**Book return robot with its bin**

**Who needs it and why**
- A rental firm hires out robots to libraries. The robot fetches a book return bin, carries it to the sorting room, leaves it there and goes for the next.
- Hired units are knocked, leaned on, pushed about and repaired on site.

**Volume and cost**
- 200 sets a year, each a robot with one bin.
- Build cost under 9,000 euros a set; tooling under 30,000 euros in all.

**Load**
- The robot carries 275 kg besides the bin itself, since it will also move other racks.
- The bin holds 80 litres of loosely dropped books (about 0.4 kg a litre).
- No book falls more than 100 mm below the rim.
- The place where the books lie bears 2,000 N: people sit on it.
- Staff push the bin by hand, with up to 400 N.

**Size and mass**
- Robot and bin pass a 900 mm clear doorway and turn on the spot within 1.1 m.
- They pass under a return chute 950 mm above the floor.
- Together, empty, under 140 kg, for the van's tail lift.

**Driving**
- 1 m/s on free floor; ramps of 1:20.
- Floors uneven by 8 mm over the robot's length; lips of 3 mm.
- Picks up a bin that stands 15 mm out of place.
- Sets the bin down square when the robot stands up to 15 degrees askew.

**Power and service**
- 48 V, to suit the firm's docks; 8 hours of mixed duty on a charge.
- One technician changes the battery on site in 15 minutes, at whatever point of its work the robot has stopped.
- A dead robot can be pushed away.

**Surroundings and safety**
- Heated public rooms, carpet and hard floor, children about.
- ISO 3691-4 for driverless trucks; stairs must be detected; emergency stops at front and rear.

## Design

**What the brief asks in forces**

The set's parts add up to about 125 kg, so with payload it is 400 kg, or 3,924 N. A 1:20 ramp plus 2% rolling resistance asks 3,924 × 0.07 = 275 N. The lift raises the payload and about 60 kg of bin, turntable and lift frame (an estimate): 335 kg.

**1. Go under the bin, don't tow it**

Even a 500 mm tug with a bin behind it measures 1.03 × 0.72 m, over 1.25 m from corner to corner, and can't turn within 1.1 m. A robot under the bin turns about the bin's middle. The farthest point is then a bin castor swung outward: 423 + 45 = 468 mm from the centre, a 0.94 m circle. The robot is 706 long and 504 wide. It passes between the bin's castors with 46 mm to spare each side, even if they swing inward.

**2. Let the load press the drive wheels down**

Two 150 mm wheels stand on the turning centre, with a castor near each corner. On a rigid frame, a dip would leave the drive wheels hanging. Springs strong enough for 400 kg would lift an empty robot. So each drive wheel shares a welded rocker with a rear castor; the wheel is 90 mm ahead of the pivot and the castor 130 behind. The wheels carry 220/310 × 130/220 = 42% of a centred load, or 37% with the castors swung to their worst.

- Grip, at a friction of 0.6: 0.37 × 3,924 × 0.6 = 871 N.
- Rated pull: 2 × 23 N m / 0.075 m = 613 N, against 275 N on the ramp.
- A 3 mm lip asks most in reverse, when the rear castors lead: about 1,315 × 0.46 = 605 N. With rolling resistance that is above the rated pull, so the motors must use some of their peak, which is twice as much.
- Speed: 15.7 rad/s × 0.075 m = 1.18 m/s.

Four degrees of rock let a wheel ride 11 mm above or below the castors. A light spring adds 84 N at each rocker's nose for grip when empty.

**3. Lift with cranks that can't overrun**

The stroke is 60 mm: 30 to reach the standing bin and 30 to carry it clear. Four screws would need a belt to keep step and hard stops to protect them. A low scissor lift, lying nearly flat, needs a thrust of several times the load. Two shafts with 30 mm cranks and four links do better: their dead centres lie about 0.5 mm beyond each end of the stroke, so an overrun jams nothing, and a raised load hardly turns the motor back.

The worst torque is 335 × 9.81 × 0.03 = 99 N m. The motor gives 1.27 × 160 × 0.85 = 173 N m through an 80:1 gearbox and a 2:1 gear pair. One pinion between two gears keeps the shafts in step. The gears are 42CrMo4 at 30 HRC, because tooth contact reaches about 590 MPa, too much for soft C45. Four 20 mm rods in eight bushes keep the plate level.

**4. Turn the bin on the robot**

In a tight bay the hull can't straighten itself. A four-point slewing ring takes tilting loads in one bought unit; a centre pivot with rollers would need a second machined track. Turning bin and payload at 1 rad/s² asks 311 × (0.72² + 0.53²)/12 = 21 N m, and the drive gives 95. A steel flag covers the home switch for 20 degrees each way. Under a bin, leaving it stops wheels and turntable, before the hull meets the bin's low side rails.

Two flat cones centre the bin from 20 mm off. Lowered, their tips pass 15 mm under its docking plate.

**5. Make the bin's floor sink**

A fixed floor would drop the first books far more than 100 mm; a motor would need power in every bin. A spring of 1.13 N/mm matches the pile: 0.642 × 0.452 m of books at 0.4 kg/l weighs 1.14 N for each millimetre of height. The empty platform lies 49 mm below the rim and sinks 265, which gives 91 litres. Two scissors tied by a tube keep it level. At the bottom their acetal tracks meet and carry the 2,000 N, less the spring's share, so the arms needn't. But 265 × 1.13 = 299 N takes the empty platform right down, so whoever sits on it drops 265 mm. A damper on the scissors must slow it; its size and place have to be worked out, with the load that it puts on pins and bushes. The arms then carry the sitter on the way down: a quarter of 2,000 N at each end, up to 278 mm from the middle pin, bends them at up to 480 MPa, and more if the sitter is off centre, which has to be worked out too. S235 yields at 235, so the arms are S700MC, which yields at 700.

The handle is screwed through the thin wall to a steel strip between the legs, so a push bypasses the wall.

**6. Spend on cut metal, not moulds**

At 200 a year and 30,000 euros of tooling, injection moulds for the hull are out. Both hull halves are ABS formed on one tool, with 3 degrees of draft, and differ only in routed openings. The chassis is mostly laser-cut S235. The bin frame needs two extrusion dies, which save machining grooves and slots. For the mass target, lift plate and cheeks are 6061: the plate weighs about 4 kg, where steel would weigh 12.

**7. Battery, sensors and moving cables**

The 48 V, 15 Ah pack holds 720 Wh, or 90 W over 8 hours. Computer, safety controller, contactor, scanners, cameras, screen and lights take 44 W of that, brakes and losses not counted. A longer pack won't fit: the turntable's gearbox sinks to 3 mm ahead of it.

Front and rear scanners and four floor sensors ask for braked stops. The 8 mm bumpers are a last resort at creeping speed, so full speed is allowed only forward, where a depth camera sees free floor. At 1 m/s that camera alone guards the stairs: the floor sensors look 0.1 m ahead of the front castors, and 871 N of grip needs at least 0.23 m to stop 400 kg, more as braking shifts load from the drive wheels to the front castors. A safety-rated sensor that sees the edge sooner must release full speed; its choice, price and share of the 90 W have to be worked out. Until then the controller holds the robot to 0.3 m/s, from which the same grip stops it in about 20 mm. Stop buttons cut the power contactor and close the brakes; a key switch opens the wheel brakes for pushing. They need 24 V to open, so a socket on the tail lets a hand-held battery feed the 24 V circuit when the robot's own is flat. That battery comes with the robot and holds 2 Ah, which last 24 minutes even at the circuit's full 5 A. One diode keeps the socket's pins dead, another keeps the current out of the converter.

Wheel cables run outside the lift links through clips. The turntable motor's cable has a free span that bows as the lift sinks. No cable turns.

**Making**

- Chassis and rockers: S235, mostly laser-cut, welded and powder coated; pivot holes finished in line after welding.
- Cheeks and lift plate: milled 6061. Crank shafts: turned C45.
- Drum over the ring's teeth: spun 5052. Top plate: laser-cut 6061.
- Hull and deck: formed ABS, routed. Camera recess and screen cradle: printed.
- Bin: sawn 6063 profiles, routed plywood floor and platform, routed walls, laser-cut liners and S700MC scissor arms.
- Bought: gearmotors, slewing ring, castors, tyres, bearings, battery, drives, sensors.

**Assembly and service**

1. Weld, drill and coat the base; fit front castors and drives.
2. Build the lift on the bench, where a press can back the bearings; dowel and bolt it down.
3. Pin in the rockers; fit springs, electronics tray and cables.
4. Lower the lift frame into its guides and pin the links.
5. Fit front shell, deck, slewing ring and top plate.
6. Slide in battery, charging block and rear shell from behind.
7. Build the bin: frame, floor and scissors, walls, rim, liner, spring, platform.

Two screws free the rear shell, two the charging block and two the battery. All slide out backward at any lift height, unless a bin is carried more than about 14 degrees askew: then one of its legs blocks the shell.

**Check against the brief**

- Doorway 900: met, 774 mm over outswung bin castors.
- Turning 1.1 m: met, 0.94 m.
- Chute 950: met, handle at 853 mm when carried.
- Mass 140 kg: about 125 kg by adding up the parts; to be weighed.
- Payload 275 kg: lift torque has a margin of 1.7; to be tested.
- 80 litres: met, 91.
- 100 mm drop: 49 mm by calculation; to be tested with real books, as denser ones sink the platform further.
- 2,000 N: missed on the way down until the damper is fitted and the arms are proved, or thickened, for a sitter off centre. At the bottom the tracks see 0.17 MPa; the plywood floor is to be tested.
- 400 N on the handle: 294 MPa in the S355 strip; to be tested.
- 1 m/s: the drive reaches 1.18, but full speed is missed until the stair sensor is fitted. Ramp: met, 613 N against 275. On carpet it leaves 613 − 196 = 417 N for rolling; to be tested.
- Uneven floor 8 mm: the drive wheels follow 11, but on a twisted floor one front castor can lift; to be tested, and if the load rocks, the front castors need a rocker too. Lips of 3 mm: to be tested, as in reverse they need more than the rated torque.
- Bin 15 mm off: the cones catch 20; sliding home under full load is to be tested. Robot 15 degrees askew: met, 20. A loaded turntable only trims; it can't turn a bin right round.
- 48 V: met. 8 hours: to be tested; this is the tightest budget. Only 46 W are left for motors, brakes and losses, and a full load rolling at 1 m/s takes 78, so the share of driving has to be worked out.
- Battery in 15 minutes: missed with a bin carried far askew, for which the turntable's brake needs a hand release; otherwise to be tested. Pushing a dead robot: possible with the key switch after a stop or fault, and with a flat battery once the hand-held one is plugged in, for at least 24 minutes.
- ISO 3691-4, stairs and stops: equipment fitted, except the stair sensor for full speed; to be assessed and tested. The scanners aren't specified as safety-rated, though the standard asks performance level d for detecting people; rated ones must be chosen.
- Cost: not costed; set and tooling have to be priced before release. The single hull tool, laser-cut parts and two extrusion dies serve it.
- Knocks and leaning: not shown; the hull is to be tested, and tipping with an empty bin raised has to be worked out.

**Before release**

The model below still lacks the stair sensor, the damper, safety-rated scanners and a hand release for the turntable's brake. The first three hold up the robot's release, because they guard people.

design.py (build123d, millimetres) builds the pieces and their assembly, and ends with product, the parts list, where each made piece names the folder of its shop programs. Its other words: bodies: what moves as one, the first standing still; joins: how the copies of a body hold; joints: a tree, each at 0 in the pose drawn; stops: copies that meet at the end of a range; loops: pins that close a linkage; couples: gears, screws, belts and cables; rolls: how it runs on the floor; springs: their two ends; cables: drawn only; order: each copy with the way it comes from, and how far; show: about six seconds of the product at work; along: threaded on before the wire is fixed; carries: the load of its use; yearly: how many are made in a year; spec: the ratings, loads, sizes and flows of such a product; drives: what moves each axis; tools: tool points with their payload. Part 1 of 4:

FILE: design.py
"""Library book return robot: a two-wheeled carrier with a crank lift and a turntable, under its book bin."""
import functools
import math

from build123d import *


def sin(angle):
    return math.sin(math.radians(angle))


def cos(angle):
    return math.cos(math.radians(angle))


def tan(angle):
    return math.tan(math.radians(angle))


def pattern(x, y):
    return [(x, y), (-x, y), (-x, -y), (x, -y)]


def circle_of(radius, count, start=0):
    return [(radius * cos(start + 360 * k / count), radius * sin(start + 360 * k / count)) for k in range(count)]


# Screws
PITCH = {3: 0.5, 4: 0.7, 5: 0.8, 6: 1, 8: 1.25, 10: 1.5}
CORE = {3: 2.5, 4: 3.3, 5: 4.2, 6: 5, 8: 6.8, 10: 8.5}
CLEAR = {3: 3.4, 4: 4.5, 5: 5.5, 6: 6.6, 8: 9}
CAP_HEAD = {4: (7, 3), 5: (8.5, 4), 6: (10, 5), 8: (13, 6)}  # ISO 4762: head, key
BUTTON_HEAD = {3: (5.7, 2), 4: (7.6, 2.5), 5: (9.5, 3), 6: (10.5, 4), 8: (14, 5)}  # ISO 7380: head, key
SINK = 2.24  # ISO 10642: head over thread diameter
COUNTERBORE = {5: (10, 5.5), 6: (11, 6.5)}
LEAD_IN = 0.5
FLOAT = 0.4  # guide rods find their place in their bushes before their screws are tightened
BUSH_PRESS = 0.04  # wrapped bushes come oversize for an H7 seat

# Shell and deck
BASE_Z, BASE_T = 24, 8
BASE_TOP = BASE_Z + BASE_T
SHELL_NOSE, SHELL_HALF, SHELL_TOP, WALL, DRAFT = 345, 243, 169, 3, 3
NOSE_R, CORNER_R, FACET = 160, 85, 15
NOSE_Y = NOSE_R - SHELL_NOSE
CORNER_X = SHELL_HALF - CORNER_R
CORNER_Y = NOSE_Y - (NOSE_R - CORNER_R - CORNER_X * sin(FACET)) / cos(FACET)
BEVEL, BLEND_R, CREASE_NOSE, CREASE_FACET, CREASE_SIDE, CREASE_RUN = 24, 6, 148, 156, 141, 18
FENDER_X, FENDER_HALF, FENDER_TOP, FENDER_EAVE, FENDER_R = 252, 140, 181, 164, 60
FENDER_FOOT, FENDER_RIDGE, FENDER_EDGE_R = 186, (202, 212), 4.5
ARCH_R, ARCH_Z = 80, 82
SEAM = 0.6  # between the halves, which meet over the wheels, and under shell and deck
WELL_R = 179
DECK_TOP, DECK_EDGE_R, DECK_CORNER_R = 202, 5, 30
NICHE_R, NICHE_DEEP = 44, 10  # the deck steps back round the scanner
DECK_PLAN = [(40, 248), (118, 204), (156, 140), (180, 66), (187, 20)]
POSTS, POST_D, POST_SPIGOT_D, POST_HOLE = pattern(108, 168), 14, 9, 10  # the rear shell has open slots and slides off under the deck
SKIRT_SCREW_Y, SKIRT_SCREW_Z, SKIRT_HOLE = 172, 50, 5.5
BUMPER_Z, BUMPER_H, BUMPER_T, BUMPER_GROOVES = 29, 28, 8, (5, 16)
BUMPER_LEAD_X, BUMPER_LEAD_Z, BUMPER_LEAD_D = 134, 46, 5
LIGHT_Z, LIGHT_H, LIGHT_START, LIGHT_END, LIGHT_SPLIT = 65, 12, 146, 213, (226, 288)
LENS_RUN, LENS_SWEEP, LENS_PROUD, LENS_BACK, LED_COUNT, LED_R = 25, 72, 1.5, 6, 9, 3
SCREEN_X, SCREEN_Z, SCREEN_W, SCREEN_H = -114, 119, 102, 62
SCREEN_CASE, SCREEN_DROP, CRADLE_RIM, CRADLE_SCREW, STRAP_H, STRAP_T = (108, 70, 12), 2, 4, 57.5, 20, 2
RECESS_W, RECESS_H, RECESS_Z, RECESS_RIM, RECESS_FLOOR_Y, RECESS_FLOOR = 82, 48, 114, 8, -320, 3
WINDOW_R = 5
STOP_X, STOP_Z, STOP_HOLE = 122, 123, 22.5  # IEC 60947-5-1 panel hole
REAR_STOP_X, BUTTON_HOLE = -162, 19.5
TAIL_BUTTONS = [(130, STOP_Z), (162, STOP_Z), (146, 94), (-142, 94)]  # power, reset, brake release, 24 V socket
CHARGE_W, CHARGE_H, CHARGE_T, CHARGE_Z, CHARGE_Y, CHARGE_SCREW_X, CHARGE_TOP = 80, 34, 11, 84, 324, 38, 104
SCANNER_Y, SCANNER_Z, SCANNER_TOP, SCANNER_HOLE, SCANNER_SCREWS = -273, 128, 199, 52, [(-17, 0), (17, 0)]
REAR_SCANNER_Y, REAR_SCANNER_LEAD = 282, 8  # on the roof behind the deck

# Chassis
RIB_W, RIB_H, CROSS_RIB_Y, CROSS_RIB_L = 10, 25, 145, 456
BAY_HALF, LONG_RIB_T, LONG_RIB_END, LONG_RIB_TOP = 91, 4, 268, 150  # the long ribs are the walls of the battery's bay
HATCH = (90, 90)
WHEEL_BAY_X, WHEEL_BAY_HALF = 189, 72
CASTOR_X, CASTOR_Y, CASTOR_BAY_R = 158, 220, 62
CASTORS = pattern(CASTOR_X, CASTOR_Y)
CASTOR_H, CASTOR_WHEEL_R, CASTOR_TRAIL, CASTOR_SCREWS = 84, 32.5, 24, pattern(22, 22)
SEAT_T, SEAT_R, SEAT_W, SEAT_SPAN, SEAT_HOLES = 5, 6, 60, 136, [(0, -30), (0, 30)]
SEAT_TOP = CASTOR_H + SEAT_T
TAB_T, TAB_R, TAB_W, TAB_FOOT, TAB_H = 4, 4, 24, 26, 28

# Drive modules. Each is a rocker with its wheel ahead of the pivot and a rear castor behind it: the two wheels carry 42% of any load
WHEEL_R, WHEEL_W, TRACK = 75, 40, 450
WHEEL_IN = (TRACK - WHEEL_W) / 2
RIM_D, RIM_BORE, HUB_BOSS_D, HUB_HOLE_D, HUB_HOLE_R = 126, 110, 34, 20, 36
KEYWAYS = {16: (5, 2.3), 20: (6, 2.8), 25: (8, 3.3)}  # DIN 6885: width, depth in the hub
CAP_D, CAP_T = 30, 5
GEARBOX_X, MOTOR_TILT = 193, 15
GEARBOX_D, GEARBOX_L, GEARBOX_PILOT, GEARBOX_PILOT_L, GEARBOX_BOLT_R = 70, 60, 52, 5, 31  # 70 mm round gearbox flange, four M5
AXLE_D, AXLE_COLLAR, AXLE_L, AXLE_KEY = 16, 8, 28, 25  # and its shaft
HUB_FACES = (GEARBOX_X + AXLE_COLLAR - WHEEL_IN, GEARBOX_X + AXLE_COLLAR + AXLE_L + 0.5 - WHEEL_IN)
MOTOR_W, MOTOR_AXIS, MOTOR_END, WHEEL_MOTOR_END = 60, 31, 165, 172
ROCK, PIVOT_Y, PIVOT_Z = 4, 90, 52  # 4 degrees let a wheel ride 11 over or under the castors
LUG_X, LUG_T, LUG_R, LUG_HEEL, PIVOT_L, PIVOT_TUBE_D, PIVOT_PLAY = 176, 10, 12, 26, 60, 22, 0.5
PIVOT_TUBE_L = PIVOT_L - LUG_T - 2 * (1 + PIVOT_PLAY)
CARRIER_T, CARRIER_RING, CARRIER_BELLY, CARRIER_WAIST, SHELF_HALF = 8, 41, 35, 94, 32
SHELF_TOP = CASTOR_H + CARRIER_T
ROD_X, ROD_Y, ROD_TOP, ROD_D, ROD_FOOT_D, ROD_HEAD, SPRING_TAB_HALF = 175, -62, 136, 22, 12, (30, 4), 16
SPRING_TAB_TOP = PIVOT_Z + CARRIER_T / 2
RING_T, TRAVEL = 5, 11  # at the rod
ROD_SHOULDER = SPRING_TAB_TOP + TRAVEL + RING_T
SPRING_D, SPRING_WIRE, SPRING_COILS, SPRING_FREE = 30, 3, 10, 100  # 84 N as fitted, for grip when the robot is empty
SPRING_L = ROD_TOP - SPRING_TAB_TOP

# Lift
STROKE = 60
LIFT_Z, LIFT_T, LIFT_R = 252, 16, 176
LIFT_TOP = LIFT_Z + LIFT_T
MODULE, BACKLASH, PINION_TEETH, GEAR_TEETH = 2, 0.12, 26, 52
SHAFT_Y, SHAFT_Z = MODULE * (PINION_TEETH + GEAR_TEETH) / 2, 88
# The cranks' dead centres lie 0.5 beyond each end of the stroke and are its limits: an overrun meets no hard stop
CRANK_R, LINK_L, LUG_SHIFT, CRANK_TOP, CRANK_BOTTOM = 30, 118, -20, 73, -92
PIN_SHIFT, PIN_Z = -CRANK_R * cos(CRANK_TOP), SHAFT_Z + CRANK_R * sin(CRANK_TOP)
LINK_LEAN = math.degrees(math.asin((PIN_SHIFT - LUG_SHIFT) / LINK_L))
LUG_Z = PIN_Z + LINK_L * cos(LINK_LEAN)
CHEEK_IN, CHEEK_T, CHEEK_FOOT, CHEEK_WAIST, CHEEK_SCREW_Y, CHEEK_DOWEL_Y, DOWEL_D = 60, 30, 110, 138, 96, 45, 6
DOWEL_HOLE = DOWEL_D - 0.02
CHEEK_OUT, GUIDE_X = CHEEK_IN + CHEEK_T, CHEEK_IN + CHEEK_T / 2
BEARING_D, BEARING_W, JOURNAL_D, SHAFT_D, BEARING_SHOULDER = 52, 15, 25, 30, 45  # bearing 6205
BEARING_SEAT_D, BEARING_FIT_D, CRANK_FIT_D = BEARING_D - 0.01, JOURNAL_D + 0.01, JOURNAL_D - 0.02  # J7 and k5 for the bearings; the cranks slide on
LIFT_BOX_D, LIFT_PILOT, LIFT_PILOT_L, LIFT_BOLT_R, LIFT_WEB, LIFT_MOTOR_L = 80, 60, 3, 35, 10, 208  # 80 mm round gearbox flange, four M6
LIFT_AXLE_D, LIFT_COLLAR, LIFT_AXLE_L, LIFT_KEY = 20, 4, 36, 28  # and its shaft
CRANK_BOSS, CRANK_BOSS_D, CRANK_W, CLIP_RECESS_D, CLIP_RECESS, CRANK_HUB_R, CRANK_EYE_R = 2, 33, 20, 40, 3, 24, 13
CRANK_BACK, CRANK_FACE = CHEEK_OUT + CRANK_BOSS, CHEEK_OUT + CRANK_W
CLIP_T, CLIP_GROOVE, CLIP_ROOT = 1.2, 1.3, 23.9  # DIN 471
KEY_L, KEY_H, KEY_SEAT = 16, 7, 4  # DIN 6885
KEY_X = CHEEK_OUT + (CRANK_W - CLIP_RECESS) / 2
PINION_W, LIFT_BOSS, TURN_BOSS, BOSS_PLAY = 20, (36, 7, 9.5), (30, 9, 0), 3  # a pinion's boss: diameter, length before and behind the teeth
LINK_T, LINK_EYE_R, LINK_WAIST, PIN_D, PIN_BUSH_D, PIN_BUSH_L = 10, 14, 18, 12, 14, 12
BEAM_T, BEAM_H, BEAM_LUG_R, BEAM_SCREW = 15, 16, 16, 36
BEAM_X = CRANK_FACE - BEAM_T / 2
GUIDE_Y, GUIDE_D, GUIDE_BUSH_D, GUIDE_BUSH_L, GUIDE_SEAT, GUIDE_TAIL, WIPER_D, WIPER_T = 126, 20, 23, 25, 4, 2, 30, 8
GUIDES = pattern(GUIDE_X, GUIDE_Y)
TOWER_Z, TOWER_HALF, TOWER_TOP = 110, 18, LIFT_Z - STROKE - WIPER_T
GUIDE_L = LIFT_Z + GUIDE_SEAT - TOWER_Z + GUIDE_TAIL
END_SWITCH_R, END_SWITCH_GAP = 36, 1  # a crank covers its switch for the last 20 degrees each way
END_SWITCH_NUT = CRANK_BACK - END_SWITCH_GAP - CHEEK_IN
END_SWITCHES = [(SHAFT_Y - END_SWITCH_R * cos(angle), SHAFT_Z + END_SWITCH_R * sin(angle)) for angle in (CRANK_TOP, CRANK_BOTTOM)]
EDGE_W, EDGE_H, EDGE_SEAT, EDGE_GAP = 8, 9, 4, 9  # the safety edge under the plate's rim, open behind the gearbox
GUARD_T, GUARD_GAP, GUARD_SCREWS = 2, 10, [(GUIDE_X, -40), (GUIDE_X, 40)]
GUARD_PLAN = [(CHEEK_IN + 2, 72), (CHEEK_OUT + 2, 72), (CHEEK_OUT + 2, 136), (CRANK_FACE - 1, 136)]
MOTOR_CABLE_D, CLIP_REACH, CLIP_RISE, SOCKET_RISE, SOCKET_L = 10, 13, 6, 12, 30
CABLE_CLIP_AT, CABLE_CLIP_POST, WHEEL_CLIP_AT, WHEEL_CLIP_POST = (-108, 166), 12, (159, -104), 25
HOME_R, HOME_ANGLE, HOME_TIP, HOME_L = 155, 252, 302, 72
HOME_SWITCH = (HOME_R * cos(HOME_ANGLE), HOME_R * sin(HOME_ANGLE))
CABLE_BAR, BAR_AT, BAR_SCREW, BAR_GAP = (78, 20, 8), (18, -140), 32, 10

# Turntable
RING_TEETH, TURN_TEETH = 120, 20
TURN_Y = MODULE * (RING_TEETH + TURN_TEETH) / 2
RING_BORE, RING_RACE, RING_BODY, RING_SEAT, RING_TEETH_Z = 130, 180, 222, 2, 270
INNER_BOLTS, OUTER_BOLTS = circle_of(76, 8, 22.5), circle_of(101, 8, 22.5)
DRUM_R, DRUM_Z, DRUM_TOP, DRUM_T, DRUM_BEND, SIGHT_D = 175, 270, 313, 3, 5, 60
RING_TOP, RING_INNER_TOP = DRUM_TOP - DRUM_T, DRUM_TOP - DRUM_T - 7
TOP_PLATE, TOP_CORNER_R, PAD_T, PAD_MARGIN, PAD_HOLE = (450, 360, 8), 40, 3, 4, 230
TOP_Z = DRUM_TOP + TOP_PLATE[2]
DOCK_PINS, DOCK_PIN_D, DOCK_PIN_H, DOCK_CONE, DOCK_CONE_H, DOCK_SPIGOT_D = [(-192, 0), (192, 0)], 46, 18, 20, 12, 12  # the cones pass under a standing bin and find one that is 20 off
SECTOR, FLAG_W, FLAG_T = 20, 16, 6  # the flag covers the home switch while the hull is clear of the bin's low rails
FLAG_SCREWS = [(HOME_R * cos(HOME_ANGLE + turn), HOME_R * sin(HOME_ANGLE + turn)) for turn in (-14, 14)]
CODE_SCREWS, CODE_CABLE, CODE_CABLE_D = [(-28, 0), (28, 0)], (0, -44), 16

# Electrics
TRAY_T, MOUNT_D, MOUNT_H = 6, 15, 10
TRAY_Z = SEAT_TOP + MOUNT_H
TRAY_TOP = TRAY_Z + TRAY_T
TRAY_PLAN = [(80, -158), (95, -181), (196, -181), (196, -260), (72, -260), (60, -298)]
EAR_T, EAR = 3, 6  # flanges of the bought boxes
COMPUTER, COMPUTER_AT = (130, 84, 46), (0, -200)
SAFETY, SAFETY_AT = (46, 70, 34), (118, -220)
DRIVE, DRIVES_AT = (112, 88, 36), [(-49, -236), (49, -236)]
CONVERTER, CONVERTER_AT = (66, 52, 28), (0, -94)
CONTACTOR, CONTACTOR_AT, FUSE_BLOCK = (60, 42, 56), (0, 117), (66, 42, 34)
TERMINALS, NOSE_TERMINALS_AT, SHELL_TERMINALS, SHELL_TERMINALS_AT = (44, 24, 22), (178, -220), (30, 44, 16), (172, -228)
RIB_BOXES_AT, TAIL_TERMINALS_AT = (220, 128), (220, 86)  # on the long ribs: behind the axle, above the floor
BATTERY, BATTERY_Y, BATTERY_SCREWS = (180, 134, 126), 245, [(-60, 319), (60, 319)]
BOARD, BOARD_AT, BOARD_HOLES, BOARD_HOLE_D, BOARD_LIFT = (100, 60, 1.6), (-138, -227), pattern(45, 25), 3.2, 8
BOARD_PLUG_PITCH, BOARD_PLUG_Y = 16, 21
BOARD_PLUG_ROWS = {1: ("top switch", "bottom switch", "supply", "CAN"), -1: ("speaker",)}
BOARD_PLUGS = {name: (BOARD_PLUG_PITCH * (k - (len(row) - 1) / 2), side * BOARD_PLUG_Y) for side, row in BOARD_PLUG_ROWS.items() for k, name in enumerate(row)}
STAND_T, STAND_R, STAND_W, STAND_SPAN, STAND_FOOT, STAND_SCREW = 2, 2, 44, 60, 22, 44
SPEAKER_AT, DROP_SENSORS, DROP_SENSOR_L = (-198, -111), pattern(108, 300), 36

# Book bin
BIN_W, BIN_D, BIN_Z, BIN_TOP, PROFILE, PROFILE_R = 720, 530, 327, 792, 35, 28
BIN_CASTOR_H, BIN_WHEEL_R, BIN_TRAIL, BIN_CASTOR_TURN, BIN_CLEAR = 66, 22.5, 22, 170, 30
LEG_Z, LOW_RAIL_Z = BIN_CLEAR + BIN_CASTOR_H, 99
LEG_X, LEG_Y = (BIN_W - PROFILE) / 2, (BIN_D - PROFILE) / 2
LONG_L, SHORT_L, LEG_L = BIN_W - 2 * PROFILE, BIN_D - 2 * PROFILE, BIN_TOP - PROFILE - LEG_Z
RAIL_Z, RIM_Z = BIN_Z + PROFILE / 2, BIN_TOP - PROFILE / 2
SLOT_W, SLOT_LIP, SLOT_ROOM, SLOT_STEP, SLOT_DEEP = 8.2, 2.2, 20, 6, 9.3  # slot 8 profile
PANEL_T, GROOVE_W, GROOVE_DEEP, GROOVE_LIP, PANEL_GRIP = 4, 4.2, 6, 1.5, 5.7
PANEL_FACE = GROOVE_LIP + (GROOVE_W - PANEL_T) / 2
PANEL_Z, PANEL_H = (RAIL_Z + RIM_Z) / 2, RIM_Z - RAIL_Z - PROFILE
BEARER_X, FLOOR_T, FLOOR_GAP = 150, 12, 7
FLOOR_SCREWS, DOCK_SCREWS, DOCK_PLATE = pattern(BEARER_X, 150), pattern(BEARER_X, 208), (464, 440, 3)
DOCK_WINDOW = (260, 400)
BRACKET_L, BRACKET_W, NARROW_BRACKET_W, BRACKET_T, BRACKET_HOLE = 35, 28, 20, 4.5, 21
RAIL_DOWEL_D, RAIL_DOWEL_L, RAIL_DOWEL_IN_LEG = 10, 45, 22  # carries each end of a long rail in shear
RAIL_DOWEL_HOLE, RAIL_DOWEL_DRILL, DRILL_POINT = RAIL_DOWEL_D + 0.02, RAIL_DOWEL_D - 0.2, 118
HANDLE_D, HANDLE_WALL, HANDLE_SPAN, HANDLE_Z, HANDLE_RISE, HANDLE_R, HANDLE_STUB = 16, 1.5, 456, 741, 104, 28, 16
FLOOR_TOP = BIN_Z + PROFILE + FLOOR_T
LINER_T, LINER_PLAY, LINER_TENON, LINER_MORTISE, LINER_SHOULDER, LINER_SCREW = 4, 0.2, 5, 6, 45, 80  # smooth from the floor to the top of the rim
WELL_L, WELL_W = LONG_L - 2 * LINER_T, SHORT_L - 2 * LINER_T
PLATFORM_Z, PLATFORM_T, PLATFORM_GAP, PLATFORM_TRAVEL, FELT_T, FELT_GAP = 728, 12, 3, 265, 3, 0.5  # sinks under the books; the felt is its lip
ARM_L, ARM_W, ARM_T, ARM_Y, ARM_GAP, ARM_HOLE, ARM_BUSH_D = 560, 20, 5, 165, 1, 6.2, 10  # two scissors keep it level
TORQUE_TUBE_D, TORQUE_TUBE_WALL, TORQUE_TUBE_AT, ARM_BOSS_R = 25, 2, 140, 18  # and a tube keeps them in step
TORQUE_TUBE_L = 2 * (ARM_Y + ARM_T - 1)
TRACK_L, TRACK_T, TRACK_Y, TRACK_PIN, TRACK_NOTCH_R, TRACK_SCREWS_X = 610, 10, 182.5, 14, 10, (-296, 60, 296)
TRACK_H = (PLATFORM_Z - PLATFORM_TRAVEL - FLOOR_TOP) / 2  # the tracks meet at the end of the travel and carry the load
ARM_PIN_D, ARM_PIN_PLAY, ARM_PIN_SHORT, ARM_PIN_LONG = 8, 0.3, 12, 20  # ISO 7379
ARM_ANGLE = math.degrees(math.asin((PLATFORM_Z - FLOOR_TOP - 2 * TRACK_PIN) / ARM_L))
SLIDE_X = ARM_L * (cos(ARM_ANGLE) - 0.5)
COIL_D, COIL_WIRE, COIL_TURNS, COIL_FREE, COIL_SEAT = 85, 5, 11, 410, 5  # 1.13 N a mm, the weight of loosely dropped books
COIL_L = PLATFORM_Z - FLOOR_TOP + 2 * COIL_SEAT
COIL_GUIDE_D, COIL_GUIDE_SEAT, COIL_GUIDE_PLAY = 68, 7, 0.2  # stands in the spring, so that it can't buckle
COIL_GUIDE_CONE, COIL_GUIDE_CONE_H = 5, 10  # the coils slide on over it
COIL_GUIDE_L = COIL_GUIDE_SEAT + 2 * TRACK_H
HANDLE_BOSS_D, HANDLE_PROUD, HANDLE_PLUG = 20, 3, 14
HANDLE_BOSS_L = HANDLE_PROUD + PANEL_T
BACKING_T, BACKING_H, BACKING_TAB, BACKING_Z, BACKING_SCREW = 3, 70, 26, 721, 24  # leads the push on the handle into the legs
BACKING_Y = PANEL_FACE + PANEL_T - BIN_D / 2

LOW = (Align.CENTER, Align.CENTER, Align.MIN)
HIGH = (Align.CENTER, Align.CENTER, Align.MAX)
UP, DOWN = (0, 0, 1), (0, 0, -1)


def facing(origin, z, x=None):
    """The place at origin whose z axis points along z."""
    return Plane(origin, x_dir=x, z_dir=z).location


def rod(diameter, start, end, at=(0, 0), mode=Mode.ADD):
    with Locations((*at, start)):
        add(Solid.make_cylinder(diameter / 2, end - start), mode=mode)


def tapped(size, depth):
    """A blind thread in the part being built: down from the current locations, with its core hole."""
    add(Solid.make_cylinder(size / 2, depth, Plane(Vector(), z_dir=DOWN)), mode=Mode.SUBTRACT)
    add(Solid.make_cylinder(CORE[size] / 2, depth + 3 * PITCH[size], Plane(Vector(), z_dir=DOWN)), mode=Mode.SUBTRACT)


def rims(part, diameter):
    return part.edges().filter_by(GeomType.CIRCLE).filter_by(lambda e: abs(2 * e.radius - diameter) < 0.001)


def keyed_bore(diameter):
    width, depth = KEYWAYS[diameter]
    with BuildSketch(mode=Mode.PRIVATE) as bore:
        Circle(diameter / 2)
        Rectangle(diameter / 2 + depth, width, align=(Align.MIN, Align.CENTER))
    return bore.sketch


@functools.cache
def gear_outline(teeth):
    """Involute teeth of 20 degrees, the first one on +x."""
    pitch = MODULE * teeth / 2
    base, tip, root = pitch * cos(20), pitch + MODULE, pitch - 1.25 * MODULE
    start = max(base, pitch - MODULE)

    def flank(radius, side, turn, wider=0):
        roll = math.acos(min(base / radius, 1))
        half = math.degrees((math.pi * MODULE / 4 - BACKLASH / 2) / pitch + tan(20) - math.radians(20) - math.tan(roll) + roll + wider / radius)
        return Vector(radius * cos(turn + side * half), radius * sin(turn + side * half))

    edges = []
    for k in range(teeth):
        turn, after = 360 * k / teeth, 360 * (k + 1) / teeth
        foot = lambda side, at: flank(start, side, at, 0.12 * MODULE) * (root / start)
        edges.append(Edge.make_line(foot(-1, turn), flank(start, -1, turn)))
        edges.append(Edge.make_three_point_arc(*(flank(r, -1, turn) for r in (start, pitch, tip))))
        edges.append(Edge.make_line(flank(tip, -1, turn), flank(tip, 1, turn)))
        edges.append(Edge.make_three_point_arc(*(flank(r, 1, turn) for r in (tip, pitch, start))))
        edges.append(Edge.make_line(flank(start, 1, turn), foot(1, turn)))
        edges.append(Edge.make_line(foot(1, turn), foot(-1, after)))
    return Face(Wire(edges))


# ---------------------------------------------------------------- skin


def inward(points, wall):
    """A run of points moved by wall to its left, with mitred corners."""
    ways = [(Vector(b) - Vector(a)).normalized() for a, b in zip(points, points[1:])]
    normals = [Vector(-way.Y, way.X) for way in (ways[0], *ways, ways[-1])]
    moved = [Vector(p) + (a + b) * (wall / (1 + a.dot(b))) for p, a, b in zip(points, normals, normals[1:])]
    return [(p.X, p.Y) for p in moved]


def rounded(before, corner, after, radius):
    """Start, middle and end of the arc that rounds a corner."""
    back, on = ((Vector(point) - Vector(corner)).normalized() for point in (before, after))
    half = back.get_angle(on) / 2
    spots = [back * (radius / tan(half)), (back + on).normalized() * (radius / sin(half) - radius), on * (radius / tan(half))]
    return [(corner[0] + spot.X, corner[1] + spot.Y) for spot in spots]


def on_nose(angle, out=0, z=0):
    return Vector((NOSE_R + out) * sin(angle), NOSE_Y - (NOSE_R + out) * cos(angle), z)


def on_corner(angle, out=0, z=0):
    return Vector(CORNER_X + (CORNER_R + out) * sin(angle), CORNER_Y - (CORNER_R + out) * cos(angle), z)


def lean(z):
    """How far the drafted wall stands out from its foot at that height."""
    return (BASE_TOP - z) * tan(DRAFT)


def on_facet(x, z):
    """The place on the outside of a slanted front facet, z outward and y upward."""
    side = math.copysign(1, x)
    start = on_nose(FACET, lean(z), z)
    normal = (side * sin(FACET) * cos(DRAFT), -cos(FACET) * cos(DRAFT), sin(DRAFT))
    return facing((x, start.Y + (abs(x) - start.X) * tan(FACET), z), normal, (cos(FACET), side * sin(FACET), 0))


def on_flank(side, y):
    return facing((side * (SHELL_HALF + lean(SKIRT_SCREW_Z)), y, SKIRT_SCREW_Z), (side * cos(DRAFT), 0, sin(DRAFT)))


def girth(spot, wall=0):
    """One line round the hull; spot gives its offset and height from the local height of the crease."""
    run = Vector(cos(FACET), sin(FACET)) * (CREASE_RUN + wall / 5)
    quarter = [on_nose(0, *spot(CREASE_NOSE)), on_nose(FACET, *spot(CREASE_NOSE)), on_nose(FACET, *spot(CREASE_FACET)) + run,
               on_corner(FACET, *spot(CREASE_FACET)) - run, *(on_corner(angle, *spot(CREASE_SIDE)) for angle in (FACET, 50, 90))]
    edges = []
    for end in (1, -1):
        right, left = ([Vector(side * p.X, end * p.Y, p.Z) for p in quarter] for side in (end, -end))
        edges += [Edge.make_three_point_arc(*left[:3:-1]), *(Edge.make_line(left[k], left[k - 1]) for k in (4, 3, 2)),
                  Edge.make_three_point_arc(left[1], right[0], right[1]), *(Edge.make_line(right[k], right[k + 1]) for k in (1, 2, 3)),
                  Edge.make_three_point_arc(*right[4:]), Edge.make_line(right[6], (right[6].X, -right[6].Y, right[6].Z))]
    return Wire(edges)


@functools.cache
def skin(wall, foot):
    """Hull and fenders as one solid, wall inside the outer face, from the height foot upward."""
    def section(crease):
        first, *rest = inward([(lean(foot), foot), (lean(crease), crease), (-BEVEL, SHELL_TOP), (-2 * BEVEL, SHELL_TOP)], wall)
        corners = [(lean(foot) - wall / cos(DRAFT), foot), *rest]
        return [corners[0], *rounded(*corners[:3], BLEND_R - wall), *rounded(*corners[1:], BLEND_R - wall)]

    with BuildPart() as fender:
        with BuildSketch(Plane.YZ) as arch:
            Polygon(*inward([(FENDER_HALF + lean(0), 0), (FENDER_HALF + lean(FENDER_TOP), FENDER_TOP), (-FENDER_HALF - lean(FENDER_TOP), FENDER_TOP), (-FENDER_HALF - lean(0), 0)], wall), align=None)
            fillet(arch.vertices().group_by(Axis.Y)[-1], FENDER_R - wall)
        extrude(amount=2 * FENDER_X)
        with BuildSketch(Plane.XZ) as crown:
            slope = inward([(FENDER_X + lean(foot), foot), (FENDER_X + lean(FENDER_EAVE), FENDER_EAVE), (FENDER_RIDGE[1], FENDER_TOP + 1), (FENDER_RIDGE[0], FENDER_TOP + 1), (FENDER_FOOT - 5, SHELL_TOP - 9)], wall)
            Polygon((FENDER_X + lean(foot) - wall / cos(DRAFT), foot), *slope[1:], (slope[-1][0], foot), align=None)
            fillet(crown.vertices().sort_by_distance((FENDER_X, FENDER_EAVE))[0], 8 - wall)
        extrude(amount=2 * FENDER_HALF, both=True, mode=Mode.INTERSECT)
        brow = fender.edges().filter_by(lambda e: all(v.X > FENDER_RIDGE[1] - wall for v in e.vertices()) and e.bounding_box().size.Z > 1 and e.center().Y * e.start_point().Y > 0)
        fillet(brow.filter_by(lambda e: min(abs(v.Y) for v in e.vertices()) > ARCH_R - 10), FENDER_EDGE_R - wall)
    lines = [girth(lambda crease: section(crease)[level], wall) for level in range(7)]
    bands = [Shell.make_loft(lines[first:last + 1]) for first, last in ((0, 1), (1, 3), (3, 4), (4, 6))]  # wall, blend, bevel, blend
    with BuildPart() as body:
        add(Solid(Shell([Face(lines[0]), *[face for band in bands for face in band.faces()], Face(lines[-1])])).fix())
        add([fender.part, fender.part.rotate(Axis.Z, 180)])
    return body.part


def arch_window():
    with BuildSketch(mode=Mode.PRIVATE) as window:
        with Locations((0, ARCH_Z)):
            Circle(ARCH_R)
        Rectangle(2 * ARCH_R, ARCH_Z, align=(Align.CENTER, Align.MIN))
    return window.sketch


def windows(rectangles, radius):
    """Rounded windows, each (from, to, height of its middle, height)."""
    with BuildSketch(mode=Mode.PRIVATE) as cut:
        for start, end, z, height in rectangles:
            with Locations(((start + end) / 2, z)):
                RectangleRounded(abs(end - start), height, radius)
    return cut.sketch


LIGHT_SLOT, LIGHT_SLOT_R = LIGHT_H + 1, 3  # the lens is cemented on the slot's sill, with room over it for thick sheet
LIGHT_SLOT_Z = LIGHT_Z + (LIGHT_SLOT - LIGHT_H) / 2
END_LIGHT_SLOTS = [(side * LIGHT_START, side * LIGHT_SPLIT[0], LIGHT_SLOT_Z, LIGHT_SLOT) for side in (1, -1)]
SIDE_LIGHT_SLOTS = [(-LIGHT_SPLIT[1], -LIGHT_END, LIGHT_SLOT_Z, LIGHT_SLOT)]
FRONT_WINDOWS = [(SCREEN_X - SCREEN_W / 2 * cos(FACET), SCREEN_X + SCREEN_W / 2 * cos(FACET), SCREEN_Z, SCREEN_H), (-RECESS_W / 2, RECESS_W / 2, RECESS_Z, RECESS_H)]
REAR_WINDOWS = [(-CHARGE_W / 2, CHARGE_W / 2, CHARGE_Z, CHARGE_H)]
FRONT_BUTTONS = [(STOP_X, STOP_Z, STOP_HOLE)]
REAR_BUTTONS = [(REAR_STOP_X, STOP_Z, STOP_HOLE), *[(x, z, BUTTON_HOLE) for x, z in TAIL_BUTTONS]]
REAR_SCANNER_SCREWS = [(x, y - REAR_SCANNER_Y) for x, y in SCANNER_SCREWS]


@functools.cache
def shell_half():
    """What both halves have in common; they come off one forming tool."""
    with BuildPart() as shell:
        add(skin(0, BASE_TOP + SEAM / 2))
        add(skin(WALL, BASE_TOP - 10), mode=Mode.SUBTRACT)
        split(bisect_by=Plane.XZ.offset(SEAM / 2))
        with BuildSketch(Plane.XY.offset(SHELL_TOP)):
            Circle(WELL_R)
            with Locations(*POSTS):
                Circle(POST_HOLE / 2)
        extrude(amount=2 * WALL, both=True, mode=Mode.SUBTRACT)
        with BuildSketch(Plane.YZ):
            add([arch_window(), windows(SIDE_LIGHT_SLOTS, LIGHT_SLOT_R)])
        extrude(amount=2 * FENDER_X, both=True, mode=Mode.SUBTRACT)
        with BuildSketch(Plane.XZ.offset(LIGHT_END)):
            add(windows(END_LIGHT_SLOTS, LIGHT_SLOT_R))
        extrude(amount=SHELL_NOSE, mode=Mode.SUBTRACT)
        with Locations(on_flank(1, -SKIRT_SCREW_Y), on_flank(-1, -SKIRT_SCREW_Y)):
            Cylinder(SKIRT_HOLE / 2, 4 * WALL, mode=Mode.SUBTRACT)
        with Locations(on_facet(BUMPER_LEAD_X, BUMPER_LEAD_Z)):
            Cylinder(BUMPER_LEAD_D / 2, 4 * WALL, mode=Mode.SUBTRACT)
    return shell.part


def pierced_shell(openings, buttons, front):
    with BuildPart() as shell:
        add(shell_half())
        with BuildSketch(Plane.XZ.offset(LIGHT_END)):
            add(windows(openings, WINDOW_R))
        extrude(amount=SHELL_NOSE, mode=Mode.SUBTRACT)
        for x, z, hole in buttons:
            with Locations(on_facet(x, z)):
                Cylinder(hole / 2, 4 * WALL, mode=Mode.SUBTRACT)
        with BuildSketch(Plane.XY.offset(SHELL_TOP)):
            if front:
                with Locations((0, SCANNER_Y)):
                    Circle(SCANNER_HOLE / 2)
            else:
                with Locations(*POSTS[2:]):
                    Rectangle(POST_HOLE, WELL_R / 2, align=(Align.CENTER, Align.MIN))
                with Locations(*REAR_SCANNER_SCREWS):
                    Circle(CLEAR[4] / 2)
                with Locations((0, -REAR_SCANNER_Y)):
                    Circle(REAR_SCANNER_LEAD / 2)
        extrude(amount=2 * WALL, both=True, mode=Mode.SUBTRACT)
    return shell.part


def make_front_shell():
    return pierced_shell(FRONT_WINDOWS, FRONT_BUTTONS, front=True)


def make_rear_shell():
    return pierced_shell(REAR_WINDOWS, REAR_BUTTONS, front=False)


def deck_body(wall, foot):
    half = DECK_PLAN + [(x, -y) for x, y in reversed(DECK_PLAN)]
    levels = (foot, DECK_TOP - SHELL_TOP - wall)
    with BuildPart() as body:
        for z in levels:
            with BuildSketch(Plane.XY.offset(z)) as plan:
                Polygon(*reversed(half + [(-x, -y) for x, y in half]), align=None)
                fillet(plan.vertices(), DECK_CORNER_R)
                offset(amount=-wall - z * tan(DRAFT) - 0.001)
        loft(ruled=True)
        with Locations((0, NICHE_DEEP - NICHE_R - DECK_PLAN[0][1], foot)):
            Cone(*(NICHE_R + wall + z * tan(DRAFT) for z in levels), levels[1] - foot, align=LOW, mode=Mode.SUBTRACT)
        fillet(body.faces().sort_by(Axis.Z)[-1].edges(), DECK_EDGE_R - wall)
    return body.part


def make_deck():
    with BuildPart() as deck:
        add(deck_body(0, SEAM))
        add(deck_body(WALL, -10), mode=Mode.SUBTRACT)
        with BuildSketch(Plane.XY.offset(DECK_TOP - SHELL_TOP)):
            Circle(WELL_R)
            with Locations(*POSTS):
                Circle(CLEAR[4] / 2)
        extrude(amount=-2 * WALL, mode=Mode.SUBTRACT)
    return deck.part


def make_bumper():
    with BuildPart() as bumper:
        with BuildLine() as path:
            for side in (1, -1):
                flip = lambda p: (side * p.X, p.Y, BUMPER_Z)
                ThreePointArc(*(flip(on_corner(angle)) for angle in (90, 50, FACET)))
                Line(flip(on_corner(FACET)), flip(on_nose(FACET)))
            ThreePointArc(*(on_nose(angle, z=BUMPER_Z) for angle in (FACET, 0, -FACET)))
        with BuildSketch(Plane(on_corner(90, z=BUMPER_Z), x_dir=(1, 0, 0), z_dir=(0, -1, 0))) as section:
            Polygon((lean(BUMPER_Z), 0), (BUMPER_T, 0), (BUMPER_T, BUMPER_H), (lean(BUMPER_Z + BUMPER_H), BUMPER_H), align=None)
            chamfer(section.vertices().group_by(Axis.X)[-1].sort_by(Axis.Y)[-1], 3)
            with Locations(*[(BUMPER_T, z) for z in BUMPER_GROOVES]):
                Rectangle(5, 3, mode=Mode.SUBTRACT)
        sweep(path=path.wire())
    return bumper.part


def light_line(out, beyond=0):
    """Three points of the light's arc and the end of its straight run, out from the wall's face."""
    out += lean(LIGHT_Z)
    back = Vector(cos(FACET), sin(FACET)) * (LENS_RUN + beyond)
    arc = [on_corner(angle, out) for angle in (FACET, 50, FACET + LENS_SWEEP + math.degrees(beyond / CORNER_R))]
    return [(p.X, p.Y) for p in (arc[0] - back, *arc)]


def light_band(inner, outer, beyond=0):
    with BuildSketch(mode=Mode.PRIVATE) as band:
        with BuildLine():
            a, b = light_line(inner, beyond), light_line(outer, beyond)
            Polyline(a[1], a[0], b[0], b[1])
            ThreePointArc(*b[1:])
            Line(b[3], a[3])
            ThreePointArc(*a[1:])
        make_face()
    return band.sketch


def led_spots(out):
    start, *arc = light_line(out)
    line = Wire([Edge.make_line(start, arc[0]), Edge.make_three_point_arc(*arc)])
    return [line.position_at((k + 0.5) / LED_COUNT) for k in range(LED_COUNT)]


def make_light_lens():
    with BuildPart() as lens:
        with BuildSketch():
            add(light_band(-LENS_BACK, LENS_PROUD))
            add(light_band(-LENS_BACK, -WALL - 0.3, beyond=18))
            with Locations(*led_spots(0)):
                Circle(LED_R + 1)
            with Locations(*led_spots(-LENS_BACK)):
                Circle(LED_R + 0.5, mode=Mode.SUBTRACT)
        extrude(amount=LIGHT_H / 2, both=True)
    return lens.part


def make_light_strip():
    with BuildPart() as strip:
        with BuildSketch():
            with Locations(*led_spots(-LENS_BACK)):
                Circle(LED_R)
            add(light_band(-LENS_BACK - 0.5, 0), mode=Mode.INTERSECT)
        extrude(amount=LED_R, both=True)
        extrude(light_band(-LENS_BACK - 1, -LENS_BACK), amount=LIGHT_H / 2, both=True)
    return strip.part


RECESS_PLACE = facing((0, RECESS_FLOOR_Y + RECESS_FLOOR, RECESS_Z), (0, -1, 0), (1, 0, 0))
CAMERA, CAMERA_SCREW, CAMERA_EYES = (46, 38, 12), RECESS_W / 2 + RECESS_RIM / 2, [(-14, 5), (14, 5)]


def make_camera_recess():
    with BuildPart() as recess:
        with BuildSketch():
            RectangleRounded(RECESS_W + 2 * RECESS_RIM, RECESS_H + RECESS_RIM, WINDOW_R)
            Rectangle(CAMERA[0] + 1, CAMERA[1] + 1, mode=Mode.SUBTRACT)
        extrude(amount=SHELL_NOSE + RECESS_FLOOR_Y + RECESS_FLOOR)
        add(skin(WALL, BASE_TOP - 10).moved(RECESS_PLACE.inverse()), mode=Mode.INTERSECT)
        with BuildSketch(Plane.XY.offset(RECESS_FLOOR)):
            RectangleRounded(RECESS_W, RECESS_H, WINDOW_R)
        extrude(amount=SHELL_NOSE, mode=Mode.SUBTRACT)
        with Locations((-CAMERA_SCREW, 0), (CAMERA_SCREW, 0)):
            Cylinder(1.15, 9, align=LOW, mode=Mode.SUBTRACT)
    return recess.part


def make_screen_cradle():
    """Cemented behind the window, it holds the screen's case on three sides."""
    width, height, depth = SCREEN_CASE
    with BuildPart() as cradle:
        with BuildSketch():
            with Locations((0, -SCREEN_DROP - height / 2 - CRADLE_RIM)):
                Rectangle(2 * CRADLE_SCREW + 2 * CRADLE_RIM, height / 2 + SCREEN_DROP + CRADLE_RIM + STRAP_H, align=(Align.CENTER, Align.MIN))
        extrude(amount=depth / 2)
        Box(2 * CRADLE_SCREW + 2 * CRADLE_RIM, STRAP_H, depth, align=LOW)
        with Locations((0, -SCREEN_DROP)):
            Box(width + 0.6, height + 0.6, depth, align=LOW, mode=Mode.SUBTRACT)
        with Locations((-CRADLE_SCREW, 0, depth), (CRADLE_SCREW, 0, depth)):
            Hole(1.15, 9)
    return cradle.part


def make_screen_strap():
    with BuildPart() as strap:
        with BuildSketch():
            RectangleRounded(2 * (CRADLE_SCREW + CRADLE_RIM), STRAP_H, 3)
            with GridLocations(2 * CRADLE_SCREW, 0, 2, 1):
                Circle(CLEAR[3] / 2, mode=Mode.SUBTRACT)
        extrude(amount=STRAP_T)
    return strap.part


def make_deck_post():
    length = SHELL_TOP - BASE_TOP
    with BuildPart() as post:
        Cylinder(POST_D / 2, length - WALL, align=LOW)
        rod(POST_SPIGOT_D, 0, length)
        chamfer(post.edges().group_by(Axis.Z)[0] + post.edges().group_by(Axis.Z)[-1], LEAD_IN)
        with Locations((0, 0, length), facing((0, 0, 0), DOWN)):
            tapped(4, 12)
    return post.part


# ---------------------------------------------------------------- chassis


def ears(size, at=(0, 0), across=False):
    """The two screw places of a flanged box."""
    reach = size[0] / 2 + EAR
    return [(at[0] + side * reach * (not across), at[1] + side * reach * across) for side in (-1, 1)]


RODS, WHEEL_CLIPS = ([(side * x, y) for side in (1, -1)] for x, y in ((ROD_X, ROD_Y), WHEEL_CLIP_AT))
CHEEK_SCREWS, CHEEK_DOWELS = pattern(GUIDE_X, CHEEK_SCREW_Y), pattern(GUIDE_X, CHEEK_DOWEL_Y)
BOX_SCREWS = [spot for at in DRIVES_AT for spot in ears(DRIVE, at, across=True)] + ears(CONVERTER, CONVERTER_AT, across=True) + ears(CONTACTOR, CONTACTOR_AT)
CHARGE_SCREWS = [(-CHARGE_SCREW_X, CHARGE_Y), (CHARGE_SCREW_X, CHARGE_Y)]
RIB_SCREWS = ears(CONVERTER, RIB_BOXES_AT) + ears(TERMINALS, TAIL_TERMINALS_AT)


def base_outline():
    with BuildSketch(mode=Mode.PRIVATE) as plan:
        add(Face(girth(lambda crease: (0, 0))))
        RectangleRounded(2 * FENDER_X, 2 * FENDER_HALF, 2)
        with Locations((FENDER_X, 0), (-FENDER_X, 0)):
            RectangleRounded(2 * (FENDER_X - WHEEL_BAY_X), 2 * WHEEL_BAY_HALF, 8, mode=Mode.SUBTRACT)
        RectangleRounded(*HATCH, 12, mode=Mode.SUBTRACT)
        with Locations(*CASTORS):
            Circle(CASTOR_BAY_R, mode=Mode.SUBTRACT)
        with Locations(SPEAKER_AT):
            with GridLocations(14, 0, 3, 1):
                SlotOverall(26, 8, rotation=90, mode=Mode.SUBTRACT)
    return plan.sketch


def make_base_plate():
    with BuildPart() as plate:
        extrude(base_outline(), amount=BASE_T, dir=UP)
        with Locations((0, 0, BASE_T)):
            for diameter, spots in ((CLEAR[8], CHEEK_SCREWS), (DOWEL_HOLE, CHEEK_DOWELS), (CLEAR[6], RODS), (CLEAR[4], POSTS),
                                    (5, CHARGE_SCREWS + BATTERY_SCREWS), (4, BOX_SCREWS + WHEEL_CLIPS), (12, DROP_SENSORS)):
                with Locations(*spots):
                    Hole(diameter / 2)
    return plate.part


def make_cross_rib():
    with BuildPart() as rib:
        Box(CROSS_RIB_L, RIB_W, RIB_H)
    return rib.part


def make_long_rib():
    """x runs to the tail, y is the height above the floor."""
    start = CROSS_RIB_Y + RIB_W / 2
    with BuildPart() as rib:
        with BuildSketch() as outline:
            Polygon((start, BASE_TOP), (LONG_RIB_END, BASE_TOP), (LONG_RIB_END, LONG_RIB_TOP), (start + RIB_H, LONG_RIB_TOP), (start + RIB_H, BASE_TOP + 2 * RIB_H), (start, BASE_TOP + RIB_H), align=None)
            fillet(outline.vertices().group_by(Axis.Y)[-1], 8)
            with Locations(*RIB_SCREWS):
                Circle(2, mode=Mode.SUBTRACT)
        extrude(amount=LONG_RIB_T)
    return rib.part


def pivot_lug(hole):
    """Stands on the base plate; its hole is made in line with its fellow's after welding."""
    foot = BASE_TOP - PIVOT_Z
    with BuildPart() as lug:
        with BuildSketch() as outline:
            Polygon((-LUG_R, foot), (LUG_HEEL, foot), (LUG_R / 2 + 3, LUG_R), (-LUG_R, LUG_R), align=None)
            fillet(outline.vertices().group_by(Axis.Y)[-1], LUG_R - 1)
            Circle(hole / 2, mode=Mode.SUBTRACT)
        extrude(amount=LUG_T)
    return lug.part


def make_inner_lug():
    return pivot_lug(10)


def make_outer_lug():
    return pivot_lug(PIN_D)


def make_castor_seat():
    height = SEAT_TOP - BASE_TOP
    with BuildPart() as seat:
        with BuildSketch(Plane.YZ):
            with Locations((0, -height)):
                RectangleRounded(SEAT_SPAN, 2 * height, SEAT_R + SEAT_T)
                RectangleRounded(SEAT_SPAN - 2 * SEAT_T, 2 * (height - SEAT_T), SEAT_R, mode=Mode.SUBTRACT)
            Rectangle(SEAT_SPAN, 2 * height, mode=Mode.INTERSECT)
        extrude(amount=SEAT_W / 2, both=True)
        with Locations(*CASTOR_SCREWS):
            CounterSinkHole(CLEAR[5] / 2, SINK * 5 / 2, SEAT_T, 90)
        with Locations(*SEAT_HOLES):
            Hole(2, SEAT_T)
    return seat.part


def make_shell_bracket():
    rise = SKIRT_SCREW_Z - BASE_TOP
    outside = [(-TAB_FOOT, 0), (0, 0), (-TAB_H * sin(DRAFT), TAB_H * cos(DRAFT))]
    with BuildPart() as bracket:
        with BuildSketch(Plane.XZ) as section:
            Polygon(*outside, *reversed(inward(outside, TAB_T)), align=None)
            fillet(section.vertices().sort_by_distance(inward(outside, TAB_T)[1])[0], TAB_R)
            fillet(section.vertices().sort_by_distance((0, 0))[0], TAB_R + TAB_T)
        extrude(amount=TAB_W / 2, both=True)
        with Locations(facing((lean(SKIRT_SCREW_Z) + WALL / cos(DRAFT), 0, rise), (cos(DRAFT), 0, sin(DRAFT)))):
            Hole(2, 3 * TAB_T)
    return bracket.part


# ---------------------------------------------------------------- drive modules

CARRIER_BOLTS = [(x, WHEEL_R + y) for x, y in circle_of(GEARBOX_BOLT_R, 4, 45 + MOTOR_TILT)]


def make_carrier():
    """The rocker's side plate: x runs to the tail, y is the height above the floor."""
    nose, notch, shelf, tail = ROD_Y - SPRING_TAB_HALF, ROD_Y + SPRING_TAB_HALF, CASTOR_Y - SHELF_HALF, CASTOR_Y + SHELF_HALF
    crown, over_rib = WHEEL_R + CARRIER_RING, BASE_TOP + RIB_H + 11
    seats = [(nose, SPRING_TAB_TOP), (notch, SPRING_TAB_TOP), (shelf, SHELF_TOP), (tail, SHELF_TOP)]
    with BuildPart() as carrier:
        with BuildSketch() as web:
            Polygon(*seats[:2], (notch + 20, CARRIER_BELLY), (PIVOT_Y + 16, CARRIER_BELLY), (CROSS_RIB_Y - RIB_W, over_rib), (shelf, SHELF_TOP - 16), *seats[2:], (tail, SHELF_TOP + 10),
                    (shelf, crown), (PIVOT_Y, CARRIER_WAIST), (20, crown), (-26, crown), (nose, SPRING_TAB_TOP + 14), align=None)
            fillet(web.vertices().filter_by(lambda v: all(math.dist((v.X, v.Y), seat) > 1 for seat in seats)), 6)
            for diameter, spots in ((GEARBOX_PILOT, [(0, WHEEL_R)]), (CLEAR[5], CARRIER_BOLTS), (PIVOT_TUBE_D + 0.2, [(PIVOT_Y, PIVOT_Z)])):
                with Locations(*spots):
                    Circle(diameter / 2, mode=Mode.SUBTRACT)
        extrude(amount=CARRIER_T)
        chamfer(rims(carrier, GEARBOX_PILOT), LEAD_IN)
    return carrier.part


def make_pivot_tube():
    with BuildPart() as tube:
        add(sleeve(PIVOT_TUBE_D, PIN_BUSH_D, PIVOT_TUBE_L))
        chamfer(rims(tube, PIN_BUSH_D), LEAD_IN)
    return tube.part


def make_castor_shelf():
    with BuildPart() as shelf:
        with BuildSketch() as plan:
            with Locations((-SHELF_HALF, 0)):
                Rectangle(SHELF_HALF + WHEEL_IN - CASTOR_X, 2 * SHELF_HALF, align=(Align.MIN, Align.CENTER))
            fillet(plan.vertices(), 4)
        extrude(amount=CARRIER_T)
        with Locations(*[(x, y, CARRIER_T) for x, y in CASTOR_SCREWS]):
            CounterSinkHole(CLEAR[5] / 2, SINK * 5 / 2, counter_sink_angle=90)
    return shelf.part


def make_spring_tab():
    with BuildPart() as tab:
        with BuildSketch() as plan:
            with Locations((-SPRING_TAB_HALF, 0)):
                Rectangle(SPRING_TAB_HALF + GEARBOX_X + CARRIER_T - ROD_X, 2 * SPRING_TAB_HALF, align=(Align.MIN, Align.CENTER))
            fillet(plan.vertices().group_by(Axis.X)[0], 12)
            Circle(ROD_FOOT_D / 2 + 1.5, mode=Mode.SUBTRACT)
        extrude(amount=CARRIER_T)
    return tab.part


def make_suspension_rod():
    """Guides the spring and takes it under its head; its shoulder ends the rocker's swing."""
    length = ROD_TOP - BASE_TOP
    with BuildPart() as bar:
        Cylinder(ROD_FOOT_D / 2, length, align=LOW)
        rod(ROD_D, ROD_SHOULDER - BASE_TOP, length)
        rod(ROD_HEAD[0], length, length + ROD_HEAD[1])
        chamfer(bar.edges().group_by(Axis.Z)[0], LEAD_IN)
        with Locations(facing((0, 0, 0), DOWN)):
            tapped(6, 16)
    return bar.part


def sleeve(outside, bore, length):
    with BuildPart() as tube:
        Cylinder(outside / 2, length, align=LOW)
        Cylinder(bore / 2, length, align=LOW, mode=Mode.SUBTRACT)
    return tube.part


def make_wheel_spring():
    return sleeve(SPRING_D, SPRING_D - 2 * SPRING_WIRE, SPRING_L)


def make_droop_ring():
    return sleeve(ROD_D, ROD_FOOT_D + 0.2, RING_T)

def make_wheel_hub():
    with BuildPart() as hub:
        Cylinder(RIM_D / 2, WHEEL_W, align=LOW)
        rod(HUB_BOSS_D, HUB_FACES[0], 0)
        rod(RIM_BORE, HUB_FACES[1], WHEEL_W, mode=Mode.SUBTRACT)
        rod(AXLE_D, *HUB_FACES, mode=Mode.SUBTRACT)
        chamfer(rims(hub, RIM_D) + rims(hub, AXLE_D), LEAD_IN)
        extrude(keyed_bore(AXLE_D), amount=WHEEL_W, both=True, mode=Mode.SUBTRACT)
        with PolarLocations(HUB_HOLE_R, 6, 30):
            Cylinder(HUB_HOLE_D / 2, WHEEL_W, align=LOW, mode=Mode.SUBTRACT)
    return hub.part


def shaft_cap(size):
    with BuildPart() as cap:
        Cylinder(CAP_D / 2, CAP_T, align=LOW)
        chamfer(rims(cap, CAP_D), LEAD_IN)
        with Locations((0, 0, CAP_T)):
            CounterSinkHole(CLEAR[size] / 2, SINK * size / 2, CAP_T, 90)
    return cap.part


def make_shaft_cap():
    return shaft_cap(5)


def make_pinion_cap():
    return shaft_cap(6)


# ---------------------------------------------------------------- lift

SHAFTS = [(-SHAFT_Y, SHAFT_Z), (SHAFT_Y, SHAFT_Z)]
LIFT_BOLTS = circle_of(LIFT_BOLT_R, 4, 45)


def lift_cheek(driven):
    """y is the height above the floor, z runs outward."""
    with BuildPart() as part:
        with BuildSketch() as outline:
            half = [(CHEEK_FOOT, BASE_TOP), (CHEEK_FOOT, TOWER_Z - 30), (CHEEK_FOOT - 4, TOWER_Z), (GUIDE_Y + TOWER_HALF, TOWER_Z), (GUIDE_Y + TOWER_HALF, TOWER_TOP), (GUIDE_Y - TOWER_HALF, TOWER_TOP), (SHAFT_Y, CHEEK_WAIST)]
            Polygon(*half, *[(-x, y) for x, y in reversed(half)], align=None)
            fillet(outline.vertices().filter_by(lambda v: abs(abs(v.X) - SHAFT_Y) < 0.01), 20)
            fillet(outline.vertices().filter_by(lambda v: abs(abs(v.X) - CHEEK_FOOT + 4) < 0.01 and v.Y < CHEEK_WAIST), 7.5)
        extrude(amount=CHEEK_T)
        with Locations(*[(x, y, CHEEK_T) for x, y in SHAFTS]):
            CounterBoreHole(BEARING_SHOULDER / 2, BEARING_SEAT_D / 2, BEARING_W)
        with Locations(*[facing((side * GUIDE_Y, TOWER_TOP, CHEEK_T / 2), (0, 1, 0)) for side in (1, -1)]):
            Hole(GUIDE_BUSH_D / 2, TOWER_TOP - TOWER_Z)
        chamfer(rims(part, BEARING_SEAT_D).group_by(Axis.Z)[-1] + rims(part, GUIDE_BUSH_D).group_by(Axis.Y)[-1], LEAD_IN)
        with Locations(*[facing((side * CHEEK_SCREW_Y, BASE_TOP, CHEEK_T / 2), (0, -1, 0)) for side in (1, -1)]):
            tapped(8, 18)
        with Locations(*[facing((side * CHEEK_DOWEL_Y, BASE_TOP, CHEEK_T / 2), (0, -1, 0)) for side in (1, -1)]):
            Hole(DOWEL_D / 2 + 0.01, 13)
        rod(LIFT_BOX_D + 4, 0, CHEEK_T - LIFT_WEB * driven, (0, SHAFT_Z), Mode.SUBTRACT)
        if driven:
            rod(LIFT_PILOT, 0, CHEEK_T - LIFT_WEB + LIFT_PILOT_L + 0.5, (0, SHAFT_Z), Mode.SUBTRACT)
            with Locations((0, SHAFT_Z, CHEEK_T)):
                Hole(LIFT_BOSS[0] / 2 + BOSS_PLAY)
                with Locations(*LIFT_BOLTS):
                    CounterSinkHole(CLEAR[6] / 2, SINK * 6 / 2, LIFT_WEB, 90)
            with Locations(facing((*CABLE_CLIP_AT, 0), DOWN), *[facing((y, CHEEK_WAIST, x - CHEEK_IN), (0, 1, 0)) for x, y in GUARD_SCREWS]):
                tapped(4, 10)
        else:
            with Locations(*[(-y, z, CHEEK_T) for y, z in END_SWITCHES]):
                Hole(4)
    return part.part


def make_motor_cheek():
    return lift_cheek(driven=True)


def make_idle_cheek():
    return lift_cheek(driven=False)


def make_gear_guard():
    with BuildPart() as guard:
        with BuildSketch() as plan:
            Polygon(*[(x, -y) for x, y in GUARD_PLAN], *reversed(GUARD_PLAN), align=None)
            fillet(plan.vertices(), 4)
            with Locations(*GUARD_SCREWS):
                Circle(CLEAR[4] / 2, mode=Mode.SUBTRACT)
        extrude(amount=GUARD_T)
    return guard.part


def make_crank_shaft():
    groove = CRANK_FACE - CLIP_RECESS
    with BuildPart() as shaft:
        rod(CRANK_FIT_D, -CRANK_FACE, CRANK_FACE)
        rod(BEARING_FIT_D, -CHEEK_OUT, CHEEK_OUT)
        rod(SHAFT_D, BEARING_W - CHEEK_OUT, CHEEK_OUT - BEARING_W)
        chamfer(shaft.edges().group_by(Axis.Z)[0] + shaft.edges().group_by(Axis.Z)[-1], LEAD_IN)
        with Locations((0, 0, groove), (0, 0, -groove - CLIP_GROOVE)):
            add(sleeve(SHAFT_D, CLIP_ROOT, CLIP_GROOVE), mode=Mode.SUBTRACT)
        with BuildSketch(Plane.YZ.offset(JOURNAL_D / 2 - KEY_SEAT)):
            with Locations((0, -KEY_X), (0, KEY_X)):
                SlotOverall(KEY_L, KEYWAYS[JOURNAL_D][0], rotation=90)
        extrude(amount=KEY_H, mode=Mode.SUBTRACT)
    return shaft.part


def crank_on(outline):
    with BuildPart() as crank:
        Cylinder(CRANK_BOSS_D / 2, CRANK_BOSS, align=LOW)
        extrude(outline.moved(Pos(0, 0, CRANK_BOSS)), amount=CRANK_W - CRANK_BOSS, dir=UP)
        with Locations((0, 0, CRANK_W)):
            CounterBoreHole(JOURNAL_D / 2, CLIP_RECESS_D / 2, CLIP_RECESS)
            with Locations((-CRANK_R, 0)):
                Hole(5)
        chamfer(rims(crank, JOURNAL_D).group_by(Axis.Z)[0], LEAD_IN)
        extrude(keyed_bore(JOURNAL_D), amount=CRANK_W, mode=Mode.SUBTRACT)
    return crank.part


def make_crank_gear():
    return crank_on(gear_outline(GEAR_TEETH))


def make_crank():
    slant = math.degrees(math.asin((CRANK_HUB_R - CRANK_EYE_R) / CRANK_R))
    with BuildSketch() as arm:
        Circle(CRANK_HUB_R)
        with Locations((-CRANK_R, 0)):
            Circle(CRANK_EYE_R)
        hub, eye = (-CRANK_HUB_R * sin(slant), CRANK_HUB_R * cos(slant)), (-CRANK_R - CRANK_EYE_R * sin(slant), CRANK_EYE_R * cos(slant))
        Polygon(hub, eye, (eye[0], -eye[1]), (hub[0], -hub[1]), align=None)
    return crank_on(arm.sketch)


def pinion(teeth, bore, boss):
    diameter, before, behind = boss
    with BuildPart() as gear:
        Cylinder(diameter / 2, before + PINION_W + behind, align=LOW)
        extrude(gear_outline(teeth).moved(Pos(0, 0, before)), amount=PINION_W, dir=UP)
        Hole(bore / 2)
        chamfer(rims(gear, bore), LEAD_IN)
        extrude(keyed_bore(bore), amount=before + PINION_W + behind, mode=Mode.SUBTRACT)
    return gear.part


def make_lift_pinion():
    return pinion(PINION_TEETH, LIFT_AXLE_D, LIFT_BOSS)


def make_turn_pinion():
    return pinion(TURN_TEETH, AXLE_D, TURN_BOSS)
